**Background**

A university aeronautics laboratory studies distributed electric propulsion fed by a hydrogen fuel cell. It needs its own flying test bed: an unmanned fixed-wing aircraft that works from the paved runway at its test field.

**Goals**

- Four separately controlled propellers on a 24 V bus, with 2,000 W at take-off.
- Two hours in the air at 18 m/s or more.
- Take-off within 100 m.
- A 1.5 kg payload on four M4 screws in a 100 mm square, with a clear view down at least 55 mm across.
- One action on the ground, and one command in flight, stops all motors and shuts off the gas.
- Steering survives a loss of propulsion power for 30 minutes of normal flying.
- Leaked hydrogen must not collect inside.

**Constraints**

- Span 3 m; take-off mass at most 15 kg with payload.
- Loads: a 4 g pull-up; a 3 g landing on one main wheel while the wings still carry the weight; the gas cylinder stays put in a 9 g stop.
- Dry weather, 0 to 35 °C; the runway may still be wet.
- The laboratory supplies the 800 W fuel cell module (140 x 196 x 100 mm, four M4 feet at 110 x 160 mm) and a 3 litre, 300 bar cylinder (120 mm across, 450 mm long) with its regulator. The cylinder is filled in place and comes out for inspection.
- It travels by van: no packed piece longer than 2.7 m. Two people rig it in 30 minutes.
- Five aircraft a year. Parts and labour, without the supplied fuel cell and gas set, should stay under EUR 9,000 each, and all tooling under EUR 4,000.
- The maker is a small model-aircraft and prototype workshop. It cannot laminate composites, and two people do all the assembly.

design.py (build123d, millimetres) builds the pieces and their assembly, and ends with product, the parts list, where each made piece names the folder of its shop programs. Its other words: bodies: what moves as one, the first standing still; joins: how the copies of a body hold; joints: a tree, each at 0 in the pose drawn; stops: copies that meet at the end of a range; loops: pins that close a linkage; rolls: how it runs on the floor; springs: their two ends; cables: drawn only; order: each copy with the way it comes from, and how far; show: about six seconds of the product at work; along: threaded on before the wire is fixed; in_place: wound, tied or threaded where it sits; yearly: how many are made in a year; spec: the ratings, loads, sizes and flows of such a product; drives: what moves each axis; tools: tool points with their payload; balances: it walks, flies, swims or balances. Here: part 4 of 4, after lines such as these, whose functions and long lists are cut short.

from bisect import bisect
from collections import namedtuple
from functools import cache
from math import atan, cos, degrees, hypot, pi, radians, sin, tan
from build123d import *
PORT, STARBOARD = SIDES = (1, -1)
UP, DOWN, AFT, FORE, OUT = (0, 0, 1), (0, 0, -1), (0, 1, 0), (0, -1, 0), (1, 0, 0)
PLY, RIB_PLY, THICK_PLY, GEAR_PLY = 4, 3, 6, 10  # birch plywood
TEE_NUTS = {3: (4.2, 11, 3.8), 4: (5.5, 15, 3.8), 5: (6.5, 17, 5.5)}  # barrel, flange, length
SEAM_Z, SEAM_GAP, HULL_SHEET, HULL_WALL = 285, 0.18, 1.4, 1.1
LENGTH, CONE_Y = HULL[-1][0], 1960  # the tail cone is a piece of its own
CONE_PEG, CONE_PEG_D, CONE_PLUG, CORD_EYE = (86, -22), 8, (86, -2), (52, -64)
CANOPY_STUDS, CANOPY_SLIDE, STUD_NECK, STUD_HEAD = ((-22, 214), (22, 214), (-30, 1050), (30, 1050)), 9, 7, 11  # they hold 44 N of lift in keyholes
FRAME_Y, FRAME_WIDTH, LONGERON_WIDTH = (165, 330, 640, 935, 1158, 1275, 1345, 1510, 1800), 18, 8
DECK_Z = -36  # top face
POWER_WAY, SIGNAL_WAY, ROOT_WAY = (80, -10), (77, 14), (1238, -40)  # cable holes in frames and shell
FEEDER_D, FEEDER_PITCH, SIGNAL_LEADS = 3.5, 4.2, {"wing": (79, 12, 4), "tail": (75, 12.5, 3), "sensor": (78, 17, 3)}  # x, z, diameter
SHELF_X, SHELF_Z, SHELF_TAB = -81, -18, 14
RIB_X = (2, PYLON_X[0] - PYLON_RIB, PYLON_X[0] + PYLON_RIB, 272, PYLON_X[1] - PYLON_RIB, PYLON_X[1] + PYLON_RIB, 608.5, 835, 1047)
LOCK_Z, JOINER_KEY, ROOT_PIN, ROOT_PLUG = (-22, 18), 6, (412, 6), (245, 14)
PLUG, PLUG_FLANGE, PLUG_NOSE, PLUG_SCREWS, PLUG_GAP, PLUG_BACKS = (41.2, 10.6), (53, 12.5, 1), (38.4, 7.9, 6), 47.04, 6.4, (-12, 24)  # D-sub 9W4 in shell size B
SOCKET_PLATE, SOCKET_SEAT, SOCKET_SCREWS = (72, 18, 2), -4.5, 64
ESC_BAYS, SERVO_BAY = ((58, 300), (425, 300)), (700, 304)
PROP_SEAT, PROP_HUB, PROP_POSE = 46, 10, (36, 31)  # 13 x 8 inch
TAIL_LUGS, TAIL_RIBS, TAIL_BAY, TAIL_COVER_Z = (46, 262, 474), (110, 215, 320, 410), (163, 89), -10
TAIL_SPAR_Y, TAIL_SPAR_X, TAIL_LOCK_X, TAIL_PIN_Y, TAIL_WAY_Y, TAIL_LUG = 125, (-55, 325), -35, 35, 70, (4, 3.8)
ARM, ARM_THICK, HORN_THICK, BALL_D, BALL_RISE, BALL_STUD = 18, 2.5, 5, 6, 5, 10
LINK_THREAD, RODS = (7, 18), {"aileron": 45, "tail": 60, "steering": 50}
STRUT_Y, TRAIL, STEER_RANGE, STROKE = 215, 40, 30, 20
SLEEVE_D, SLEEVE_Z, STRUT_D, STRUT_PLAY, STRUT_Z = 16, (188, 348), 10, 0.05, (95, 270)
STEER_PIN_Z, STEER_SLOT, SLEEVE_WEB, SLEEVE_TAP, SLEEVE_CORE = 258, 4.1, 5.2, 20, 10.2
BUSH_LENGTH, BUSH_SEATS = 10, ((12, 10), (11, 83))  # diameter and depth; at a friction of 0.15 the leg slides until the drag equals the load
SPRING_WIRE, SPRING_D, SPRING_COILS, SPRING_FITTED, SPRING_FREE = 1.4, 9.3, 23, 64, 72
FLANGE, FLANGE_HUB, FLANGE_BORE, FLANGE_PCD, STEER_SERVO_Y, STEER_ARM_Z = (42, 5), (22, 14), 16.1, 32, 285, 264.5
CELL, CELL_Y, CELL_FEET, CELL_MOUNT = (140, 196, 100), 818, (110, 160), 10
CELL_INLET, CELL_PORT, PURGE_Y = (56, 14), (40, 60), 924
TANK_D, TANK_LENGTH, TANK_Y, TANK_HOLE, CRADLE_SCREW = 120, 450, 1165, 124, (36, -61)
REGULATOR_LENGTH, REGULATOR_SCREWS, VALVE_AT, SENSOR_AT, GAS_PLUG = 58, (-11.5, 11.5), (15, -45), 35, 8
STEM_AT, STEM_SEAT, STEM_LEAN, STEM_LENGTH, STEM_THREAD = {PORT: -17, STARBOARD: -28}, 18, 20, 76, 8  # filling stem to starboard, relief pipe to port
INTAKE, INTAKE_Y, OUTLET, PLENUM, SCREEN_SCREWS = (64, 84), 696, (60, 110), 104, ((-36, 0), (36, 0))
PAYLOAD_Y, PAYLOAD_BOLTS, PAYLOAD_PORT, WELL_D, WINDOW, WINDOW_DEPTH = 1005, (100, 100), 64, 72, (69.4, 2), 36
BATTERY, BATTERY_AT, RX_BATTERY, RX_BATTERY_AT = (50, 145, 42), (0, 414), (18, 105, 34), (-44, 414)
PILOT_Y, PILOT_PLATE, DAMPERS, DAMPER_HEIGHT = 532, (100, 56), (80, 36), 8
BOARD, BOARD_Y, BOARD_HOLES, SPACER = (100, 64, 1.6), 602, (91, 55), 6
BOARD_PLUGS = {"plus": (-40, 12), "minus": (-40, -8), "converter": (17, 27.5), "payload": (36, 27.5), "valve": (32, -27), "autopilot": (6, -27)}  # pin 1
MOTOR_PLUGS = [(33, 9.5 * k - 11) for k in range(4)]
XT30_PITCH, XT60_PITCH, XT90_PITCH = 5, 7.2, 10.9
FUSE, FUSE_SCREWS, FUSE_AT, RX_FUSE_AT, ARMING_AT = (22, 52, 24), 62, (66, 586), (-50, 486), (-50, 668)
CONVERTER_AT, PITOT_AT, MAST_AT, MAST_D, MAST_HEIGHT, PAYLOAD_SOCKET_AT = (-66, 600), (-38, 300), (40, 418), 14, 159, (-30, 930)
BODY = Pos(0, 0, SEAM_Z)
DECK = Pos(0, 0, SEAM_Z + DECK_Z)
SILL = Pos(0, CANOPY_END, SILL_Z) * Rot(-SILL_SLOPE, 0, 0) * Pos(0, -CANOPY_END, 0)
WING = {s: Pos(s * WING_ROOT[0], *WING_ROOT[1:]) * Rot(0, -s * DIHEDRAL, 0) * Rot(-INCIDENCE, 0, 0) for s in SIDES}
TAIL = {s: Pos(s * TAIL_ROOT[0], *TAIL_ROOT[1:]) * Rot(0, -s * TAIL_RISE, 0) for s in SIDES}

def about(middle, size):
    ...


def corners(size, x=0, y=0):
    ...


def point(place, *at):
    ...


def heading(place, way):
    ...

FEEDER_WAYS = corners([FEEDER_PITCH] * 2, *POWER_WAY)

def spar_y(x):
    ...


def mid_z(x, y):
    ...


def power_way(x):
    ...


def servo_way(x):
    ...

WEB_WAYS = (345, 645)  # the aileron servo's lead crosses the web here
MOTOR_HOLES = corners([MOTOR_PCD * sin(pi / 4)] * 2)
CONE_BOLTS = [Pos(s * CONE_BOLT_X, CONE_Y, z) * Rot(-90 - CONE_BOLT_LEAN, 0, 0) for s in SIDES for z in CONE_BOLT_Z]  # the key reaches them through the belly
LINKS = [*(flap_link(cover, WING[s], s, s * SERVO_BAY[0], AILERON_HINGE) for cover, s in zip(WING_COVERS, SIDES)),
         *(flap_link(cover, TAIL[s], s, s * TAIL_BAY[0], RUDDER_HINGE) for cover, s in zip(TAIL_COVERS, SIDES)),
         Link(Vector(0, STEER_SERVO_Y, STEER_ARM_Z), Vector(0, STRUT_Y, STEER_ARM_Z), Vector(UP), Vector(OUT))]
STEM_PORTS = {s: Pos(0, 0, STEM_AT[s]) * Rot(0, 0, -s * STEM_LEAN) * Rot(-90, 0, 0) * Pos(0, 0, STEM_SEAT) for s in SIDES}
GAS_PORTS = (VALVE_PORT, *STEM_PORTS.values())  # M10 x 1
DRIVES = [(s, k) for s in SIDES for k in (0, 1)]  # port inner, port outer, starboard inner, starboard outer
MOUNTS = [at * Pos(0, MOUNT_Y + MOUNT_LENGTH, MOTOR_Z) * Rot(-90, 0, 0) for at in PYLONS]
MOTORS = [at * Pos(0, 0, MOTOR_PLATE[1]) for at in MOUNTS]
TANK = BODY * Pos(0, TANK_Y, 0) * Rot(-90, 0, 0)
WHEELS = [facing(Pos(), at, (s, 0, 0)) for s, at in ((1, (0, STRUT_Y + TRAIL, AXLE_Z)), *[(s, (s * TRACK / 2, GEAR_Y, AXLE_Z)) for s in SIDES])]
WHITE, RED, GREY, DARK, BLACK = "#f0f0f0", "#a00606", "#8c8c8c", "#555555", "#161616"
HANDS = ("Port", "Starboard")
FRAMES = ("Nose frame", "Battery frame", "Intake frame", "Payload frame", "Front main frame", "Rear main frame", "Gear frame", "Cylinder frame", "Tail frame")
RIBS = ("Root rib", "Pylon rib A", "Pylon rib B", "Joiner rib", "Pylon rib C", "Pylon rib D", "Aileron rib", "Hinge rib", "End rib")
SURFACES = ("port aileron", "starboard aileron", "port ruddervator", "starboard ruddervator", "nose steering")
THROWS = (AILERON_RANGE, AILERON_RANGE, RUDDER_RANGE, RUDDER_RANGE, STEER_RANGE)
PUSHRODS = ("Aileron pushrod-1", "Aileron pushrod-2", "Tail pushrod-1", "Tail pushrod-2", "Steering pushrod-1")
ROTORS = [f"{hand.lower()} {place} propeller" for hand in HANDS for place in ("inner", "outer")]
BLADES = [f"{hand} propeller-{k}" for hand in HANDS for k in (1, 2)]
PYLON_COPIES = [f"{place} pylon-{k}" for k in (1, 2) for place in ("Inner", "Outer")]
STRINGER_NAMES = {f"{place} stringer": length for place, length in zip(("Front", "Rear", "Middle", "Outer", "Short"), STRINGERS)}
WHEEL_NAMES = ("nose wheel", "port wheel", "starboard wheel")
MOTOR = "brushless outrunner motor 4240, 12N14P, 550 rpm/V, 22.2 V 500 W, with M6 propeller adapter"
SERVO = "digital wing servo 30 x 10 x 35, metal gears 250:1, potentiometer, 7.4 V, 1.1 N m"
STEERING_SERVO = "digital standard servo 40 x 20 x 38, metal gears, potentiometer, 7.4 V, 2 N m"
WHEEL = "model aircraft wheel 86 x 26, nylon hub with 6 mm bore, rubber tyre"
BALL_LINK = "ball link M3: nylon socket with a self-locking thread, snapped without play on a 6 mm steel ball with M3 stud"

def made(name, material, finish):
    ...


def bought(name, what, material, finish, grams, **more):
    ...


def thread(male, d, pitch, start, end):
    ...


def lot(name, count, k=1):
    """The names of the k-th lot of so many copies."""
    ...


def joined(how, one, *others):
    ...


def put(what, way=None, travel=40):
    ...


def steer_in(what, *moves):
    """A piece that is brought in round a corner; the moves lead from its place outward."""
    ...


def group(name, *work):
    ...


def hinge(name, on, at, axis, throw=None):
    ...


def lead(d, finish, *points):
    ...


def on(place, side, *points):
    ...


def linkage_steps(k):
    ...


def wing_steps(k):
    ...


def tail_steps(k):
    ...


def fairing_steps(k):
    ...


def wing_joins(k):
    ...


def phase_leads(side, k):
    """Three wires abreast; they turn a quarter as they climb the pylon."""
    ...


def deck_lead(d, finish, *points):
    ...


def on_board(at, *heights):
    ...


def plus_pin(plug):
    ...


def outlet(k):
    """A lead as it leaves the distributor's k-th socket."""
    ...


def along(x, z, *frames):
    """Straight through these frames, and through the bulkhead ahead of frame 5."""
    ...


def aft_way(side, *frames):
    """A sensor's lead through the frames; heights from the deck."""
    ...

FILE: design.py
def side_leads(side):
    """What runs from the power board and the distributor out to one wing and one tail panel."""
    wing, (plug_y, plug_z), (hole_y, hole_z), (bay_x, bay_y) = WING[side], ROOT_PLUG, ROOT_WAY, ESC_BAYS[0]
    socket, hood = (SOCKET_SEAT + SOCKET_PLATE[2] + PLUG_FLANGE[2] + z for z in PLUG_BACKS)

    def feeder(k):
        (x, z), outer, upper = FEEDER_WAYS[k], *divmod(k, 2)
        front, plus = (upper, not outer) if side == PORT else (outer, not upper)
        u, v, (pin_x, pin_y) = x - POWER_WAY[0], z - POWER_WAY[1], MOTOR_PLUGS[2 + side - front]
        pin_x, row = pin_x - plus * XT60_PITCH, BOARD_Y + pin_y
        over = [(42 + u, 634 - v, 56 + v), (66 + u, 672, 48 + v)] if side == PORT else [(12 - v, row + 6, 60 + v), (-34 - u, 622 - u, 66 + v), (-64 - u, 664, 42 + v)]
        return lead(FEEDER_D, "red rubber" if plus else "black rubber", *on(DECK, PORT, *on_board((pin_x, pin_y), 0, 30), *over),
                    *on(BODY, side, (x, CELL_FRONT + 10, z), *along(x, z, 4, 5), (x, 1196, z - 3), (x, hole_y - 16, hole_z + 12 + v), (92, hole_y - u, hole_z + v), (125, hole_y + 6 - u, hole_z - 2 + v)),
                    *on(wing, side, (-44, plug_y - 8 - u, plug_z + 1 + v), (socket, plug_y - 8 - u, plug_z + v)))

    def servo_lead(name, k):
        x, z, _ = SIGNAL_LEADS[name]
        foot, top = outlet(k if side == PORT else k + 2)
        over = [(-48, top[1] + 3, 42), (40, top[1] + 16, 46), (x - 3, 590, z - DECK_Z)] if side == PORT else [(-x + 5, top[1] + 18, z - DECK_Z - 5)]
        return on(DECK, PORT, foot, top, *over) + on(BODY, side, *along(x, z, 3, 4, 5, *[6, 7, 8, 9] * (name == "tail")))

    def slack(dy, z):
        """The wing's leads lie in a loop behind the root rib, so that the plug draws out 80 mm."""
        return [(hood, plug_y + dy, plug_z), (34 - dy, plug_y + 14 + dy, z), (38 - dy, 292, z), (67, 321 + dy, z), (96 + dy, 292, z), (92 + dy, 248, z),
                *[(x, y + dy + 6, height) for x, y, height in map(power_way, (112, 140, 260, 290))]]

    def crossing(x, way):
        return [(x + way * dy * 0.3, spar_y(x) + dy, mid_z(x, spar_y(x))) for dy in (-way * 10, way * 10)]
    return [
        *map(feeder, range(4)),
        lead(SIGNAL_LEADS["wing"][2], "black rubber", *servo_lead("wing", 3), *on(BODY, side, (78, hole_y - 12, 0), (79, hole_y + 4, hole_z + 15), (96, hole_y + 6.5, hole_z + 2), (125, hole_y + 20, hole_z)),
             *on(wing, side, (-40, plug_y + 8, plug_z + 2), (socket, plug_y + 8, plug_z + 1))),
        *(lead(d, finish, *on(wing, side, (hood, plug_y + dy, plug_z - 2), (44, plug_y + dy - 6, z + 2), (54, 222, z), (76, 208, z), (98, 230, z), (78, 256, z), (bay_x + dy - 8, bay_y - 22, -3.5)))
          for d, finish, dy, z in ((5, "red rubber", 8, 1), (2.5, "black rubber", 15, 6))),
        lead(5, "red rubber", *on(wing, side, *slack(-6, 18), (395, 255, 9), (ESC_BAYS[1][0] - 4, ESC_BAYS[1][1] - 18, 1))),
        lead(2.5, "black rubber", *on(wing, side, *slack(-10.5, 18), (400, 250, 9), (ESC_BAYS[1][0] + 6, ESC_BAYS[1][1] - 18, 0))),
        lead(3, "black rubber", *on(wing, side, *slack(-14.5, 18), (318, spar_y(318) + 17, 11), *crossing(WEB_WAYS[0], -1), (380, 165, 10), *map(servo_way, (460, 499, 600, 618)),
                                    (638, 195, 9), *crossing(WEB_WAYS[1], 1), (660, 290, 9), (SERVO_BAY[0] - 17, SERVO_BAY[1], 4))),
        *phase_leads(side, 0), *phase_leads(side, 1),
        lead(SIGNAL_LEADS["tail"][2], "black rubber", *servo_lead("tail", 4), *on(BODY, side, *[(CONE_PLUG[0], CONE_Y - y, CONE_PLUG[1]) for y in (40, 14)])),
        # A loop in the cone lets it come 100 mm off before it is unplugged
        lead(3, "black rubber", *on(BODY, side, *[(CONE_PLUG[0], CONE_Y + y, CONE_PLUG[1]) for y in (9, 24)], (76, CONE_Y + 48, 12), (24, CONE_Y + 56, 10), (10, CONE_Y + 70, -46), (34, CONE_Y + 104, -62),
                                    (20, CONE_Y + 130, 6), (24, CONE_Y + 176, -6), (50, 2184, -26)),
             *on(TAIL[side], side, (-30, TAIL_WAY_Y, 0), (-12, TAIL_WAY_Y, 0), (14, TAIL_WAY_Y, 0), (TAIL_RIBS[0], TAIL_WAY_Y, 1), (TAIL_BAY[0] - 30, TAIL_WAY_Y + 6, 2), (TAIL_BAY[0] - 17, TAIL_WAY_Y + 10, -1)))]


PILOT_TOP, BOARD_TOP = DAMPER_HEIGHT + RIB_PLY + 14, SPACER + BOARD[2]
CELL_FRONT, CELL_BACK = about(CELL_Y, CELL[1])


def cell_port(side, pole):
    """A lead as it leaves the fuel cell's battery port (to port) or its output; plus is the outer pole."""
    return [(side * (CELL_PORT[0] + pole * XT90_PITCH / 2), CELL_FRONT - y, CELL_MOUNT + CELL_PORT[1]) for y in (6, 22)]


product = {
    "name": "Hydrogen fixed-wing drone",
    "yearly": 5,
    "pieces": {name: entry for piece in (
        *(made(name, "ASA", f"{WHITE} plastic") for name in ("Lower shell", "Upper shell", *(f"{hand} {name}" for hand in HANDS for name in ("upper skin", "lower skin", "nose strip")))),
        made("Canopy", "ASA", f"{GREY} plastic"),
        *(made(name, "plywood", "plywood") for name in (*FRAMES, *RIBS, "Canopy frame", "Hatch rim", "Longeron", "Deck", "Nose wall", "Centre box side", "Gear plate",
                                                        "Antenna shelf", "Spar web", "Rear spar", "Pylon seat", "Autopilot plate", "Gas bulkhead")),
        *(made(f"{hand} {name}", "PA12", f"{WHITE} paint") for hand in HANDS for name in ("front fairing", "rear fairing", "aileron", "tail panel", "servo cover")),
        *(made(f"{hand} {name}", "PA12", f"{RED} paint") for hand in HANDS for name in ("wing tip", "ruddervator")),
        made("Tail cone", "PA12", f"{WHITE} paint"),
        made("Tail cap", "PA12", f"{BLACK} paint"),
        *(made(name, "PA12", f"{DARK} paint") for name in ("Inner pylon", "Outer pylon")),
        *(made(name, "PA12", "white plastic") for name in ("Lock block", "Bay frame", "Servo rail", "Steering arm", "Gear block", "Cradle", "Intake duct", "Outlet duct",
                                                           "Cone frame", "Canopy stud", "Joiner stop", "Pin head", "Intake screen", "Detector mast", "Payload well")),
        made("Payload window", "acrylic", "clear"),
        *(made(name, "aluminium 6061-T6", "aluminium") for name in ("Motor mount", "Motor plate", "Nose flange", "Nose sleeve", "Knuckle")),
        *(made(name, "aluminium 5052-H32", "aluminium") for name in ("Controller cover", "Socket plate", "Port fork arm", "Starboard fork arm")),
        made("Gear bow", "aluminium 7075-T6", f"{BLACK} paint"),
        *(made(name, "stainless steel 303", "stainless steel") for name in ("Nose strut", "Nose axle", "Main axle")),
        made("Power board", "FR4", "green"),
        made("Nose spring", "spring steel", "steel"),
        made("Strut collar", "acetal (POM)", f"{BLACK} plastic"),
        *(made(name, "plywood", "plywood") for name in ("Gear box side", "Pin doubler")),

        bought("Joiner", "roll-wrapped carbon fibre tube 25 x 22, ordered cut to 960, chamfered, notched and cross-drilled", "carbon fibre", "black", 164),
        bought("Centre tube", "carbon fibre socket tube 27 x 25.1, cut to 395", "carbon fibre", "black", 48),
        bought("Wing tube", "carbon fibre socket tube 27 x 25.1, ordered cut to 285 and cross-drilled", "carbon fibre", "black", 34),
        bought("Spar cap", "pultruded carbon fibre strip 10 x 2, cut to 1050", "carbon fibre", "black", 33),
        bought("Tail spar", "carbon fibre tube 10 x 8, ordered cut to 380 and cross-drilled", "carbon fibre", "black", 17),
        *(bought(name, f"balsa strip 3 x 6, cut to {length}", "balsa", "pine", round(length / 350, 1)) for name, length in STRINGER_NAMES.items()),
        bought("Aileron hinge pin", "ground carbon fibre rod 3, cut to 1067 and pointed", "carbon fibre", "black", 12),
        bought("Tail hinge pin", "ground carbon fibre rod 3, cut to 484 and pointed", "carbon fibre", "black", 5.3),
        bought("Hinge pin guide", "nylon tube 5 x 4, cut to 606", "PA6", "white plastic", 4.9),
        *(bought(f"{place} bush", f"bronze plain bush 3 x 4.5 x 3, {side} side of a hinge", "phosphor bronze", "bronze", 0.2) for place, side in (("Lug", "fixed"), ("Flap", "moving"))),
        *(bought(f"{place} strut bush", f"self-lubricating PTFE-filled polymer plain bush 10 x {d} x 10", "acetal (POM)", f"{DARK} plastic", 0.4) for place, (d, _) in zip(("Lower", "Upper"), BUSH_SEATS)),
        bought("Motor stator", MOTOR, "aluminium", "aluminium", 85, threads=[thread(False, 3, 0.5, [x, y, 0], [x, y, 9]) for x, y in MOTOR_HOLES]),
        bought("Motor bell", MOTOR, "steel", "#3a3a3a paint", 62, threads=[thread(True, 6, 1, [0, 0, PROP_SEAT + 8], [0, 0, PROP_SEAT + 20])]),
        bought("Port propeller", "two-blade carbon propeller 13 x 8, left-hand, 6 mm bore", "carbon fibre", f"{BLACK} plastic", 28),
        bought("Starboard propeller", "two-blade carbon propeller 13 x 8, right-hand, 6 mm bore", "carbon fibre", f"{BLACK} plastic", 28),
        bought("Lead bush", "nylon sleeving 9 x 8.4, cut to 6 and pressed oval as a cable bush", "PA6", "black plastic", 0.1),
        bought("Speed controller", "sensorless brushless speed controller 6S 25.2 V 40 A, its supply current limited to 23 A", "FR4", "black plastic", 38),
        bought("Servo", SERVO, "aluminium", "black", 25),
        bought("Servo arm", SERVO, "aluminium", "aluminium", 3),
        bought("Steering servo", STEERING_SERVO, "PA6", "black plastic", 57),
        bought("Steering servo arm", STEERING_SERVO, "aluminium", "aluminium", 3),
        *(bought(name, f"pronged tee nut M{d}", "steel", "zinc steel", grams, threads=[thread(False, d, pitch, [0, 0, 1], [0, 0, -TEE_NUTS[d][2]])])
          for name, d, pitch, grams in (("Board nut", 3, 0.5, 0.9), ("Root rib nut", 3, 0.5, 0.9), ("Payload nut", 4, 0.7, 1.6), ("Gear nut", 5, 0.8, 2))),
        bought("Pin keeper", "rubber pin-retaining ring 21 x 2", "rubber NBR", "black rubber", 0.3),
        bought("Ball link", BALL_LINK, "PA6", "black plastic", 0.6, threads=[thread(False, 3, 0.5, *([x, 0, BALL_RISE] for x in LINK_THREAD[::-1]))]),
        bought("Ball stud", BALL_LINK, "steel", "steel", 1.7, threads=[thread(True, 3, 0.5, [0, 0, 0], [0, 0, -BALL_STUD])]),
        bought("Wheel hub", WHEEL, "PA6", "#a8a8a8 plastic", 30),
        bought("Tyre", WHEEL, "rubber", "#a8a8a8 rubber", 40),
        bought("Hydrogen cylinder", "carbon-wrapped hydrogen cylinder 3 L 300 bar, aluminium liner, neck M18 x 1.5, end boss", "carbon fibre", "#2a2a2a plastic", 1900,
               threads=[thread(False, 18, 1.5, [0, 0, 0], [0, 0, 26])]),
        bought("Regulator", "hydrogen regulator 350 to 0.7 bar with burst disc, filling check valve, 5 V pressure sensor, three M10 x 1 ports and two M4 mounting holes", "aluminium", "aluminium", 250,
               threads=[thread(True, 18, 1.5, [0, 0, 0], [0, 0, 22]), *(thread(False, 4, 0.7, [x, 0, -REGULATOR_LENGTH], [x, 0, 7 - REGULATOR_LENGTH]) for x in REGULATOR_SCREWS),
                        *(thread(False, 10, 1, list(port.position), list(point(port, 0, 0, -STEM_THREAD - 1))) for port in GAS_PORTS)]),
        *(bought(name, what, metal, metal.removesuffix(" 316"), grams, threads=[thread(True, 10, 1, [0, 0, 0], [0, 0, -STEM_THREAD])]) for name, what, metal, grams in (
            ("Gas valve", "normally closed hydrogen cartridge solenoid valve 24 V 2 W, M10 x 1, encapsulated coil", "brass", 70),
            ("Relief pipe", "standpipe fitting 8 x 6 x 76, M10 x 1 with bonded seal", "stainless steel 316", 18),
            ("Filling stem", "350 bar quick-coupling filling nipple 8 x 76, M10 x 1 with bonded seal", "stainless steel 316", 32))),
        bought("Fuel cell", "air-cooled PEM fuel cell module 24 V 800 W with fan, air filter, purge valve and hybrid controller: 2,400 W peak from its battery port, which charges at 4 A at most",
               "aluminium", "#303030 plastic", 930,
               threads=[thread(False, 4, 0.7, [x, y, 0], [x, y, 8]) for x, y in corners(CELL_FEET)]),
        bought("Rubber mount", "rubber bobbin mount 15 x 10, M4 stud and M4 socket", "rubber NR", "black rubber", 6,
               threads=[thread(True, 4, 0.7, [0, 0, CELL_MOUNT], [0, 0, CELL_MOUNT + 6]), thread(False, 4, 0.7, [0, 0, 0], [0, 0, 6.5])]),
        bought("Cradle pad", "self-adhesive EPDM foam strip 12 x 3 with a slippery PTFE facing, squeezed to 2.7", "foam", "black rubber", 2),
        bought("Cable seal", "split EPDM foam multi-cable grommet for a 16 x 42 opening", "foam", "black rubber", 1),
        bought("Duct seal", "self-adhesive EPDM foam strip 9 x 14, laid in a ring and squeezed to 10", "foam", "black rubber", 5),
        bought("Battery strap", "hook-and-loop cinch strap 20 x 300", "fabric", "black fabric", 6),
        bought("Avionics battery strap", "hook-and-loop cinch strap 20 x 200", "fabric", "black fabric", 4),
        bought("Buffer battery", "lithium polymer battery 6S 22.2 V 4000 mAh 35C with protection board and thermistor, XT90", "plastic", "#24408e plastic", 610),
        bought("Avionics battery", "lithium polymer battery 2S 7.4 V 2200 mAh with protection board and thermistor, XT30", "plastic", "#24408e plastic", 125),
        bought("Autopilot", "autopilot with inertial sensors, barometer, serial and 3.3 V logic outputs and 5 V regulator, 7.4 V 3 W", "plastic", "#303030 plastic", 60),
        bought("Avionics converter", "step-down converter (BEC) 12 to 35 V in, 8.4 V 10 A out, short-circuit proof", "plastic", "#303030 plastic", 21),
        bought("Servo distributor", "dual-input power distributor 8.4 V 15 A: ideal-diode changeover, serial input, a self-resetting 3 A fuse on each output", "plastic", "#303030 plastic", 30),
        bought("Control receiver", "control receiver 2.4 GHz 5 V 0.5 W", "plastic", "black plastic", 15),
        bought("Telemetry radio", "telemetry radio 868 MHz 5 V 1 W", "plastic", "black plastic", 24),
        bought("Satellite receiver", "small GNSS receiver with compass 5 V 0.7 W", "plastic", "black plastic", 16),
        bought("Airspeed sensor", "differential pressure airspeed sensor 5 V", "plastic", "black plastic", 6),
        bought("Hydrogen detector", "hydrogen leak sensor module 5 V", "plastic", "#c8a020 plastic", 8),
        bought("Pitot tube", "L-shaped pitot-static tube 4 mm", "aluminium", "aluminium", 4),
        bought("Damper", "self-adhesive gel damping pad 14 x 8", "foam", "#3878c0 rubber", 1),
        bought("Board spacer", "nylon spacer 6 x 3.2 x 6", "PA6", "white plastic", 0.2),
        bought("Main fuse", "MIDI fuse 32 V 100 A in its covered holder", "PA6", "black plastic", 36),
        bought("Avionics fuse", "mini blade fuse 32 V 10 A in its holder", "PA6", "black plastic", 6),
        bought("Arming socket", "XT90 anti-spark panel socket 90 A", "PA6", "yellow plastic", 12),
        bought("Arming plug", "XT90 arming loop plug 90 A, the main switch", "PA6", "red plastic", 14),
        bought("Wing plug", "D-sub 9W4 plug, four 40 A and five signal contacts", "PBT-GF30", "steel", 18),
        bought("Wing socket", "D-sub 9W4 socket, four 40 A and five signal contacts", "PBT-GF30", "steel", 18),
        bought("Screw lock", "D-sub screw lock M3", "brass", "steel", 0.9, threads=[thread(True, 3, 0.5, [0, 0, 0], [0, 0, -5]), thread(False, 3, 0.5, [0, 0, PLUG_GAP], [0, 0, 1])]),
        bought("Jackscrew", "D-sub knurled thumb jackscrew M3", "steel", "steel", 5, threads=[thread(True, 3, 0.5, [0, 0, 0], [0, 0, -5])]),
        bought("Tail socket", "three-pin keyed socket, 2.54 mm, 3 A", "PA6", "black plastic", 1),
        bought("Tail plug", "three-pin keyed latching plug, 2.54 mm, 3 A", "PA6", "black plastic", 0.6),
        bought("Payload socket", "XT30 socket with two signal contacts, 15 A", "PA6", "yellow plastic", 4),
        *({name: {"bought": size, "finish": "brass" if "INSERT" in size else "zinc steel"}} for size, names in {
            "MAGNET 10x5": ["Magnet"], "BEARING 695": ["Motor bearing"], "DIN6799 4": ["Shaft clip"], "DIN6799 5": ["Axle clip"],
            "ISO2338 3x5": ["Sleeve dowel"], "ISO2338 4x20": ["Tail pin"], "ISO2338 4x22": ["Steering pin"], "ISO2338 6x24": ["Incidence pin"],
            **{f"ROD M3x{length}": [f"{name.capitalize()} pushrod"] for name, length in RODS.items()},
            "INSERT M3x5": ["Tail insert"], "INSERT M4x6": ["Mount insert"], "INSERT M4x8": ["Pylon insert", "Cone nut"], "INSERT M5x8": ["Lock insert"],
            "TAPPING 2.2x6.5": ["Cover screw", "Servo screw", "Socket plate screw"], "TAPPING 2.2x13": ["Steering servo screw", "Screen screw"],
            "TAPPING 2.9x13": ["Stud screw"], "TAPPING 2.9x19": ["Tail screw"], "ISO4026 M12x12": ["Preload screw"],
            "ISO7380 M3x8": ["Pin head screw", "Holder screw"], "ISO7380 M3x10": ["Flange screw"], "ISO7380 M3x12": ["Board screw", "Cradle screw"],
            "ISO7380 M3x20": ["Knuckle bolt"], "ISO7380 M3x25": ["Fork bolt"], "ISO7380 M4x8": ["Rubber mount screw", "Regulator screw", "Rear mount screw"],
            "ISO7380 M4x10": ["Mount screw"], "ISO7380 M4x12": ["Pylon screw"],
            "ISO7380 M5x40": ["Wing bolt"], "ISO4762 M3x12": ["Motor screw"], "ISO4762 M4x16": ["Cone bolt"], "ISO4762 M5x35": ["Gear bolt"],
            "ISO7089 M3": ["Flange washer"], "ISO7089 M4": ["Pylon washer"], "ISO7089 M6": ["Propeller washer"],
            "ISO10511 M3": ["Knuckle nut", "Fork nut", "Cradle nut", "Link nut"],
            "ISO7040 M6": ["Propeller nut", "Axle nut"]}.items() for name in names),
    ) for name, entry in piece.items()},

    "bodies": {
        "airframe": ["Lower shell-1"],
        **{name: [f"Motor bell-{k}", f"Shaft clip-{k}", BLADES[k - 1], f"Propeller washer-{k}", f"Propeller nut-{k}"] for k, name in enumerate(ROTORS, 1)},
        **{name: [f"{name.capitalize()}-1", *lot("Flap bush", 3, k), f"Ball stud-{2 * k}", f"Link nut-{2 * k}"] for k, name in enumerate(SURFACES[:4], 1)},
        "nose steering": ["Steering arm-1", "Steering pin-1", "Pin keeper-1", "Ball stud-10", "Link nut-10"],
        **{f"{name} servo": [arm, f"Ball stud-{2 * k - 1}", f"Link nut-{2 * k - 1}"] for k, (name, arm) in enumerate(zip(SURFACES, [*lot("Servo arm", 4), "Steering servo arm-1"]), 1)},
        **{f"{name} pushrod": [PUSHRODS[k - 1], *lot("Ball link", 2, k)] for k, name in enumerate(SURFACES, 1)},
        "nose leg": ["Nose strut-1", "Strut collar-1", "Knuckle-1", "Knuckle bolt-1", "Knuckle nut-1", "Port fork arm-1", "Starboard fork arm-1",
                     *lot("Fork bolt", 2), *lot("Fork nut", 2), "Nose axle-1", "Axle clip-1"],
        **{name: [f"Wheel hub-{k}", f"Tyre-{k}"] for k, name in enumerate(WHEEL_NAMES, 1)}},

    # Machine screws without a locknut are set with removable threadlocker, and those in nylon pieces have a locking patch
    "joins": [
        *joined("glue", "Deck-1", *(f"{name}-1" for name in FRAMES[:4]), "Gas bulkhead-1", *lot("Nose wall", 2), "Intake duct-1", "Outlet duct-1", "Duct seal-1",
                "Payload well-1", *lot("Payload nut", 4), "Payload socket-1", "Detector mast-1", "Pitot tube-1", "Arming socket-1", *lot("Damper", 4)),
        *(join for part in ("Lower shell-1", "Upper shell-1", *lot("Longeron", 2)) for join in joined("glue", part, *(f"{name}-1" for name in FRAMES), "Gas bulkhead-1", "Cone frame-1")),
        *(join for shell in ("Lower shell-1", "Upper shell-1") for join in joined("glue", shell, *lot("Longeron", 2))),
        *joined("glue", "Upper shell-1", "Hatch rim-1"), *joined("glue", "Gas bulkhead-1", *lot("Cable seal", 2)), *joined("glue", "Payload window-1", "Payload well-1"),
        *joined("glue", "Cone frame-1", *lot("Tail socket", 2)), *([insert, "Cone frame-1", "press"] for insert in lot("Cone nut", 4)),
        *(join for side in lot("Centre box side", 2) for join in joined("glue", side, "Front main frame-1", "Rear main frame-1", "Centre tube-1")),
        *joined("glue", "Gear plate-1", "Rear main frame-1", "Gear frame-1"),
        *(join for side in lot("Gear box side", 2) for join in joined("glue", side, "Gear plate-1", "Rear main frame-1", "Gear frame-1")),
        *joined("glue", "Antenna shelf-1", "Tail frame-1"), *joined("glue", "Autopilot plate-1", *lot("Damper", 4)),
        *joined("glue", "Hatch rim-1", "Magnet-1"), *joined("glue", "Canopy frame-1", "Canopy-1", "Magnet-2"), *joined("magnet", "Magnet-1", "Magnet-2"),
        *wing_joins(1), *wing_joins(2),
        *([insert, PYLON_COPIES[k - 1], "press"] for k in range(1, 5) for insert in lot("Pylon insert", 2, k) + lot("Mount insert", 2, k)),  # all inserts are knurled and melted in
        *([bearing, f"Motor stator-{k}", "press"] for k in range(1, 5) for bearing in lot("Motor bearing", 2, k)),
        *([f"Lead bush-{k}", f"Motor mount-{k}", "glue"] for k in range(1, 5)),
        *joined("glue", "Nose flange-1", "Nose sleeve-1", *lot("Sleeve dowel", 2)), *joined("press", "Strut collar-1", "Nose strut-1"),
        *([bush, "Nose sleeve-1", "press"] for bush in ("Lower strut bush-1", "Upper strut bush-1")),
        *([f"Cradle pad-{k}", f"Cradle-{k}", "glue"] for k in (1, 2)),
        *(join for strap in lot("Battery strap", 2) for join in joined("tie", strap, "Buffer battery-1", "Deck-1")),
        *joined("tie", "Avionics battery strap-1", "Avionics battery-1", "Deck-1"),
        # Sprung contacts hold these plugs, and they pull out by hand
        *joined("press", "Arming plug-1", "Arming socket-1"), *([f"Tail plug-{k}", f"Tail socket-{k}", "press"] for k in (1, 2)),
        # These sit on double-sided tape, thermal under the speed controllers, and peel off to be changed
        *joined("glue", "Deck-1", "Control receiver-1", "Telemetry radio-1", "Airspeed sensor-1", "Avionics converter-1", "Servo distributor-1", "Avionics fuse-1"),
        *joined("glue", "Hydrogen detector-2", "Detector mast-1"),
        *joined("glue", "Satellite receiver-1", "Antenna shelf-1"), *joined("glue", "Hydrogen detector-1", "Front main frame-1"), *joined("glue", "Autopilot-1", "Autopilot plate-1"),
        *([f"Speed controller-{k}", f"Controller cover-{k}", "glue"] for k in range(1, 5))],

    "joints": [
        *(hinge(name, "airframe", at.position, heading(at, (0, 0, side))) for name, at, (side, _) in zip(ROTORS, MOTORS, DRIVES)),
        *(hinge(name, "airframe", link.hinge, link.out, throw) for name, link, throw in zip(SURFACES, LINKS, THROWS)),
        *(hinge(f"{name} servo", "airframe", link.servo, link.out) for name, link in zip(SURFACES, LINKS)),
        *(hinge(f"{name} pushrod", f"{name} servo", link.servo + link.arm * ARM, link.out) for name, link in zip(SURFACES, LINKS)),
        {"name": "nose suspension", "type": "slide", "on": "nose steering", "moves": "nose leg", "at": [0, STRUT_Y, STEER_PIN_Z], "axis": UP, "range": [0, STROKE]},
        *(hinge(name, body, at.position, OUT) for name, body, at in zip(WHEEL_NAMES, ("nose leg", "airframe", "airframe"), WHEELS))],
    "loops": [{"between": [f"{name} pushrod", name], "at": list(link.hinge + link.arm * ARM), "axis": list(link.out)} for name, link in zip(SURFACES, LINKS)],
    "stops": [{"joint": "nose suspension", "at": end, "between": ["Nose strut-1", "Steering pin-1"]} for end in (0, STROKE)],
    "springs": [{"copy": "Nose spring-1", "from": ["nose leg", [0, STRUT_Y, STRUT_Z[1]]], "to": ["airframe", [0, STRUT_Y, STRUT_Z[1] + SPRING_FITTED]]}],
    "drives": [
        *({"joint": name, "by": [f"Motor stator-{k}", f"Motor bell-{k}"], "rated": 0.45, "peak": 0.6, "speed": 54000} for k, name in enumerate(ROTORS, 1)),
        *({"joint": name, "by": [f"Servo-{k}", f"Servo arm-{k}"], "rated": 0.8, "peak": 1.1, "speed": 400} for k, name in enumerate(SURFACES[:4], 1)),
        {"joint": "nose steering", "by": ["Steering servo-1", "Steering servo arm-1"], "rated": 1.2, "peak": 2, "speed": 300}],
    "rolls": {"along": FORE, "wheels": [[name, f"Tyre-{k}"] for k, name in enumerate(WHEEL_NAMES, 1)]},
    "tools": [{"on": "Deck-1", "at": [0, PAYLOAD_Y, SEAM_Z + DECK_Z], "payload_kg": 1.5}],
    "balances": True,  # it flies

    # Battery loop: the buffer battery goes through its 100 A fuse (8 AWG) to the fuel cell's battery port. The module's controller draws up to 60 A from it at take-off,
    #   charges it at 4 A (1 C) at most, and stops at 25.2 V.
    # Propulsion bus, 19.6 to 25.2 V, 20 A in cruise and 92 A at take-off (25 N of thrust a propeller at 7,800 rpm): from the module's output through the arming plug to the power
    #   board's M5 terminals (8 AWG, one ring lug on each). The board measures volts and amps and feeds each 40 A speed controller (23 A) through a 30 A fuse, an XT60, a 14 AWG pair
    #   and two 40 A contacts of the root connector; three 16 AWG phase wires climb the pylon. The motors have no brakes or encoders; the controllers read their back voltage.
    # Servo rail, 8.4 V, 1.3 A in cruise and 8 A at most: from the bus through a 5 A fuse and the converter to the distributor. The avionics battery, behind its 10 A fuse, takes over
    #   there if the bus fails, for over an hour. Each of the five servos (with its own potentiometer) and the autopilot has a 3 A fuse in the distributor and a plugged lead; the wing
    #   leads carry the throttles too. The fuel cell's serial lead also carries this rail as its controller's standby; the module feeds its own fan.
    # Sensor rail, 5 V, 1.5 A, from the autopilot: both radios, satellite receiver, airspeed, cylinder pressure and both hydrogen detectors.
    # Payload socket: the bus through a 5 A fuse, and a serial line from the autopilot.
    # Stop: pulling the arming plug under the belly cuts all four motors and shuts the gas valve, whose coil hangs on the power board (0.1 A) and is switched by a logic output of the
    #   autopilot; the autopilot then stops the fuel cell. In flight the kill command does the same through the throttles and that output. The servos stay live.
    "cables": [
        *side_leads(PORT), *side_leads(STARBOARD),
        deck_lead(6.5, "red rubber", (XT90_PITCH / 2, BATTERY_AT[1] + BATTERY[1] / 2, 32), (20, 503, 35), (46, 510, 36), (64, 530, 25), (FUSE_AT[0], FUSE_AT[1] - FUSE[1] / 2, 14)),
        deck_lead(6.5, "red rubber", *cell_port(PORT, 1), (49, 676, 54), (56, 660, 26), (64, 636, 15), (FUSE_AT[0], FUSE_AT[1] + FUSE[1] / 2, 14)),
        deck_lead(6.5, "black rubber", *cell_port(PORT, -1), (22, 640, 80), (2, 570, 74), (-5, 512, 42), (-XT90_PITCH / 2, BATTERY_AT[1] + BATTERY[1] / 2, 32)),
        deck_lead(6.5, "red rubber", *cell_port(STARBOARD, 1), (-48, 681, 62), (ARMING_AT[0], ARMING_AT[1] + 6, 42), (ARMING_AT[0], ARMING_AT[1] + 6, 8)),
        deck_lead(6.5, "red rubber", (ARMING_AT[0], ARMING_AT[1] - 6, 8), (ARMING_AT[0], ARMING_AT[1] - 8, 26), (-46, 640, 42), (-41, 618, 28), *on_board(BOARD_PLUGS["plus"], 0)),
        deck_lead(6.5, "black rubber", *cell_port(STARBOARD, -1), (-30, 650, 54), (-32, 612, 44), (-38, 597, 28), *on_board(BOARD_PLUGS["minus"], 0)),
        deck_lead(4, "red rubber", *on_board(plus_pin("converter"), 0, 14), (-1, 632, 33), (-30, 637, 26), (-54, 640, 14), (CONVERTER_AT[0], CONVERTER_AT[1] + 22, 7)),
        deck_lead(4, "red rubber", *outlet(7), (-64, 571, 36), (CONVERTER_AT[0], 587, 23), (CONVERTER_AT[0], 588, 13)),
        deck_lead(4, "red rubber", (RX_BATTERY_AT[0], RX_BATTERY_AT[1] + RX_BATTERY[1] / 2, 17), (-47, 472, 15), (RX_FUSE_AT[0], RX_FUSE_AT[1] - 10, 12)),
        deck_lead(4, "red rubber", *outlet(0), (-58, 495, 36), (RX_FUSE_AT[0], RX_FUSE_AT[1] - 4, 24), (RX_FUSE_AT[0], RX_FUSE_AT[1] - 5, 16)),
        deck_lead(3, "black rubber", *outlet(1), (-68, 500, 42), (-60, 470, 42), (-58, 370, 36), (-30, 334, 22), (-14, 320, 12), (-6, STEER_SERVO_Y + 30, 7)),
        deck_lead(3, "black rubber", *outlet(2), (-60, 511, 35), (-48, 498, 29), (-34, 499, 21), (-30, PILOT_Y - 20, 18)),
        deck_lead(3, "black rubber", *on_board(BOARD_PLUGS["autopilot"], 0), (6, BOARD_Y - 30, 15), (6, PILOT_Y + 31, 18.5), (6, PILOT_Y + 20, PILOT_TOP - 7)),
        deck_lead(3, "black rubber", *on_board(BOARD_PLUGS["valve"], 0, 14), (48, 584, 37), (80, 630, 41), (84, 720, 42), (76, 935, 40), (74, 1052, 46), (60, 1070, 46), (42, 1076, 40), (SENSOR_AT, TANK_Y - 70, -DECK_Z)),
        deck_lead(4, "red rubber", *on_board(plus_pin("payload"), 0, 12), (36, 644, 30), (48, 674, 12), (71, 706, 13), (75, 730, 14), (75, 890, 14), (70, 922, 12), (48, 933, 7), (0, 934, 5), (PAYLOAD_SOCKET_AT[0] + 10, PAYLOAD_SOCKET_AT[1] + 2, 5)),
        deck_lead(3, "black rubber", (-30, PILOT_Y + 20, PILOT_TOP - 7), (-34, 570, 24), (-78, 628, 41), (-82, 720, 41), (-77, 900, 38), (-66, 926, 18), (PAYLOAD_SOCKET_AT[0] - 10, PAYLOAD_SOCKET_AT[1], 5)),
        deck_lead(3, "black rubber", (-6, PILOT_Y + 20, PILOT_TOP - 7), (-7, PILOT_Y + 34, 24), (-8, 620, 46), (-1, 690, 68), (0, CELL_FRONT - 4, CELL_MOUNT + CELL_PORT[1])),
        deck_lead(3, "black rubber", (45, 386, 6), (49, 400, 10), (52, 428, 18), (42, 485, 19), (30, PILOT_Y - 20, 18)),
        deck_lead(3, "black rubber", (45, 480, 5.5), (42, 491, 8), (24, 500, 16), (18, PILOT_Y - 20, 18)),
        deck_lead(3, "black rubber", (-38, 346, 10), (-35, 350, 26), (-31, 380, 42), (-31, 470, 42), (-22, 496, 22), (-18, PILOT_Y - 20, 18)),
        deck_lead(3, "black rubber", *[(MAST_AT[0], MAST_AT[1] + 11.5, z) for z in (MAST_HEIGHT, 110, 72, 54)], (33, 452, 30), (30, 484, 24), (11, 496, 20), (6, PILOT_Y - 20, 18)),
        deck_lead(3, "black rubber", (-12, PILOT_Y + 12, PILOT_TOP), (-16, PILOT_Y + 22, 38), *aft_way(STARBOARD, 3, 4, 5, 6, 7, 8, 9), (SHELF_X, FRAME_Y[8] + 33, 44), (SHELF_X, FRAME_Y[8] + 37, SHELF_Z + 11 - DECK_Z)),
        deck_lead(3, "black rubber", (-30, PILOT_Y + 12, PILOT_TOP), (-40, PILOT_Y + 26, 52), (-74, 640, 60), (-75, 720, 60), (-75, 935, 59), (-70, 1050, 64), (-50, 1070, 68), (-14, 1076, 70), (0, TANK_Y - 70, SENSOR_AT - DECK_Z)),
        deck_lead(3, "black rubber", (30, PILOT_Y - 12, PILOT_TOP), (44, PILOT_Y + 4, 52), *aft_way(PORT, 3, 4, 5)[:-2], (77, 1130, 54), (62, 1145, 70), (30, 1148, 100), (13, FRAME_Y[4] - 6, 71 - DECK_Z)),
        # Hoses: total and static pressure to the airspeed sensor; hydrogen from behind the valve to the fuel cell, round the payload; purge into the outlet duct
        deck_lead(4, "clear", (*PITOT_AT, 12), (PITOT_AT[0] - 2, PITOT_AT[1] + 6, 26), (-42, 335, 26), (-44, 344, 10)),
        deck_lead(4, "clear", (PITOT_AT[0] - 2, PITOT_AT[1], 7), (-50, 308, 14), (-51, 333, 22), (-50, 344, 10)),
        deck_lead(6, "blue plastic", (0, TANK_Y - 70, -DECK_Z), (6, 1080, 34), (24, 1072, 28), (48, 1070, 20), (68, 1050, 16), (68, 985, 16), (62, 950, 22), (CELL_INLET[0], CELL_BACK + 12, CELL_MOUNT + CELL_INLET[1])),
        deck_lead(6, "blue plastic", (0, PURGE_Y, CELL_MOUNT + 2), (0, PURGE_Y, -4), (0, PURGE_Y - 7, -20), (0, PURGE_Y - 24, -26), (0, CELL_Y + OUTLET[1] / 2, -26)),
        # The cord that draws the cylinder out is tied off at the cone frame
        lead(3, "white fabric", *on(BODY, PORT, (0, TANK_Y + TANK_LENGTH + 5, 0), (8, TANK_Y + TANK_LENGTH + 5.5, 0), (19, TANK_Y + TANK_LENGTH + 15, -3), (24, TANK_Y + TANK_LENGTH + 50, -12), (36, FRAME_Y[8], -42),
                                    *[(CORD_EYE[0], CONE_Y - y, CORD_EYE[1]) for y in (30, 0)]))],

    "order": [
        # The open deck with its nose strut, steering and ducts
        put("Deck-1"), put("Intake frame-1", AFT, 480), put("Payload frame-1", AFT, 240), put("Battery frame-1", FORE, 180),
        group("nose sleeve", put("Nose sleeve-1"), put("Upper strut bush-1", DOWN, 90), put("Lower strut bush-1", DOWN), put("Nose flange-1", DOWN, 70),
              put("Sleeve dowel-1", OUT), put("Sleeve dowel-2", (-1, 0, 0))),
        put("@nose sleeve", DOWN, 130), put(lot("Flange washer", 4), UP), put(lot("Flange screw", 4), UP),
        put("Steering arm-1", UP, 110), put("Nose strut-1", DOWN, 90), put("Steering pin-1", AFT, 30), {"put": ["Pin keeper-1"], "in_place": "opened"},
        put("Nose spring-1", UP, 90), put("Preload screw-1", UP),
        put(["Intake duct-1", "Outlet duct-1", "Payload well-1", *lot("Servo rail", 2), *lot("Board nut", 6), *lot("Payload nut", 4)], DOWN), put("Payload window-1", DOWN),
        put(["Steering servo-1", "Steering servo arm-1"], UP), put(lot("Steering servo screw", 4), UP), *linkage_steps(5),
        put("Nose frame-1", FORE), put(lot("Nose wall", 2), UP), put(["Arming socket-1", "Payload socket-1", "Duct seal-1", "Intake screen-1"], UP), put(lot("Screen screw", 2), UP),
        # The gas bay, the centre box, the rear frames and the cylinder
        put("Gas bulkhead-1", AFT), put(lot("Cable seal", 2), AFT, 20),
        put("Front main frame-1", AFT), put("Hydrogen detector-1", FORE, 20), put(lot("Centre box side", 2), AFT), put("Rear main frame-1", AFT),
        group("gear box", put("Gear plate-1"), put(lot("Gear box side", 2), UP)), put("@gear box", AFT), put(lot("Gear nut", 4), UP),
        *(group(f"cradle {k}", put(frame), put(f"Cradle-{k}", AFT), put(f"Cradle pad-{k}", AFT), put(lot("Cradle screw", 2, k), AFT), put(lot("Cradle nut", 2, k), FORE))
          for k, frame in ((1, "Gear frame-1"), (2, "Cylinder frame-1"))),
        put("@cradle 1", AFT), put("Longeron-1", OUT), put("@cradle 2", (-1, 0, 0)),
        group("cylinder", put("Hydrogen cylinder-1"), put("Regulator-1", FORE), put("Gas valve-1", OUT)), put("@cylinder", AFT, 480), put(lot("Regulator screw", 2), FORE),
        put("Tail frame-1", (-1, 0, 0)), put("Longeron-2", (-1, 0, 0)), put("Antenna shelf-1", AFT), put("Satellite receiver-1", UP),
        group("cone frame", put("Cone frame-1"), put(lot("Cone nut", 4), heading(CONE_BOLTS[0], UP)), put(lot("Tail socket", 2), FORE)), put("@cone frame", AFT),
        put("Lower shell-1", DOWN, 200), put("Centre tube-1", OUT, 320),
        put("Gear block-1", DOWN), put("Gear bow-1", DOWN), put(lot("Gear bolt", 4), DOWN, 50),
        put("Relief pipe-1", heading(TANK * STEM_PORTS[PORT], UP), 90), put("Filling stem-1", heading(TANK * STEM_PORTS[STARBOARD], UP), 90),
        # The harness is laid and the fuselage closed
        *fairing_steps(1), *fairing_steps(2),
        group("upper shell", put("Upper shell-1"), put("Hatch rim-1", DOWN, 90), put("Magnet-1", heading(SILL, UP))), put("@upper shell", UP, 120),
        put("Pitot tube-1", DOWN, 60), put(lot("Tail plug", 2), AFT), put("Tail cone-1", AFT, 60), put(lot("Cone bolt", 4), heading(CONE_BOLTS[0], UP), 200),
        # Wheels
        put("Strut collar-1", DOWN), put("Knuckle-1", DOWN), put("Knuckle bolt-1", OUT), put("Knuckle nut-1", (-1, 0, 0)),
        put("Port fork arm-1", OUT), put("Starboard fork arm-1", (-1, 0, 0)), put(lot("Fork bolt", 2), OUT), put(lot("Fork nut", 2), (-1, 0, 0)),
        put(["Wheel hub-1", "Tyre-1"], AFT, 80), put("Nose axle-1", OUT), put("Axle clip-1", DOWN, 12),
        *(step for k, s in enumerate(SIDES, 1) for step in (put(f"Main axle-{k}", (s, 0, 0)), put(f"Axle nut-{k}", (-s, 0, 0), 20),
                                                           put([f"Wheel hub-{k + 1}", f"Tyre-{k + 1}"], (s, 0, 0)), put(f"Axle clip-{k + 1}", DOWN, 12))),
        # The equipment goes in through the hatch
        group("fuel cell", put("Fuel cell-1"), put(lot("Rubber mount", 4), DOWN)), put("@fuel cell", UP, 130), put(lot("Rubber mount screw", 4), DOWN, 60),
        put(lot("Board spacer", 4), UP), put("Power board-1", UP, 130), put(lot("Board screw", 4), UP, 130),
        put(["Control receiver-1", "Telemetry radio-1", "Airspeed sensor-1", "Avionics converter-1", "Servo distributor-1", "Main fuse-1", "Avionics fuse-1", *lot("Damper", 4)], UP, 130),
        put(lot("Holder screw", 2), UP, 130), put("Detector mast-1", UP), put("Hydrogen detector-2", UP),
        put("Autopilot plate-1", UP, 130), put("Autopilot-1", UP, 130),
        # Tail, wings, batteries, propellers and canopy
        *tail_steps(1), *tail_steps(2), put("Joiner-1", OUT, 700), *wing_steps(1), *wing_steps(2),
        put(["Buffer battery-1", "Avionics battery-1"], UP, 130), {"put": [*lot("Battery strap", 2), "Avionics battery strap-1"], "in_place": "tied"},
        *(put(part, heading(MOTORS[k - 1], UP)) for k in range(1, 5) for part in (BLADES[k - 1], f"Propeller washer-{k}", f"Propeller nut-{k}")),
        group("canopy", put("Canopy frame-1"), put(["Magnet-2", *lot("Canopy stud", 4)], heading(SILL, DOWN)), put(lot("Stud screw", 4), heading(SILL, UP)), put("Canopy-1", heading(SILL, UP))),
        steer_in("@canopy", heading(SILL, FORE) * CANOPY_SLIDE, heading(SILL, UP) * 100), put("Arming plug-1", DOWN)],

    "show": [
        {"move": {"port aileron": 20, "starboard aileron": 20, "port ruddervator": 25, "starboard ruddervator": 25, "nose steering": 30}, "seconds": 0.8},
        {"move": {"port aileron": -20, "starboard aileron": -20, "port ruddervator": -25, "starboard ruddervator": -25, "nose steering": -30}, "seconds": 1},
        {"move": {name: 0 for name in SURFACES}, "seconds": 0.6},
        {"move": {**{name: 720 for name in ROTORS}, "nose suspension": 10}, "seconds": 1.2},
        {"move": {**{name: 3600 for name in ROTORS}, "nose suspension": 0, "port ruddervator": 15, "starboard ruddervator": -15, "roll": 900}, "seconds": 2.6, "steady": True}],

    "spec": {"size": [3000, LENGTH, None], "grams": 13500,
             "volts": 24, "watts": 2000, "run_hours": 2,
             "loads": [{"on": "Spar web-1", "newtons": 295, "way": UP, "at": list(point(WING[PORT], RIB_X[5], spar_y(RIB_X[5]), 10))},  # one wing at 4 g
                       {"on": "Motor mount-1", "newtons": 25, "way": FORE, "at": list(MOUNTS[0].position)}, {"in": "Hydrogen cylinder-1", "bar": 300}],
             "flows": [{"of": "air", "bar": 0, "in": [0, INTAKE_Y, SEAM_Z + DECK_Z - 20], "out": [0, CELL_Y, SEAM_Z + DECK_Z - 28], "bore": 4},
                       {"of": "hydrogen", "bar": 0.7, "in": [0, TANK_Y + 10, SEAM_Z], "out": [0, TANK_Y - 68, SEAM_Z], "bore": 3}]},  # through the regulator; hoses carry it on
}
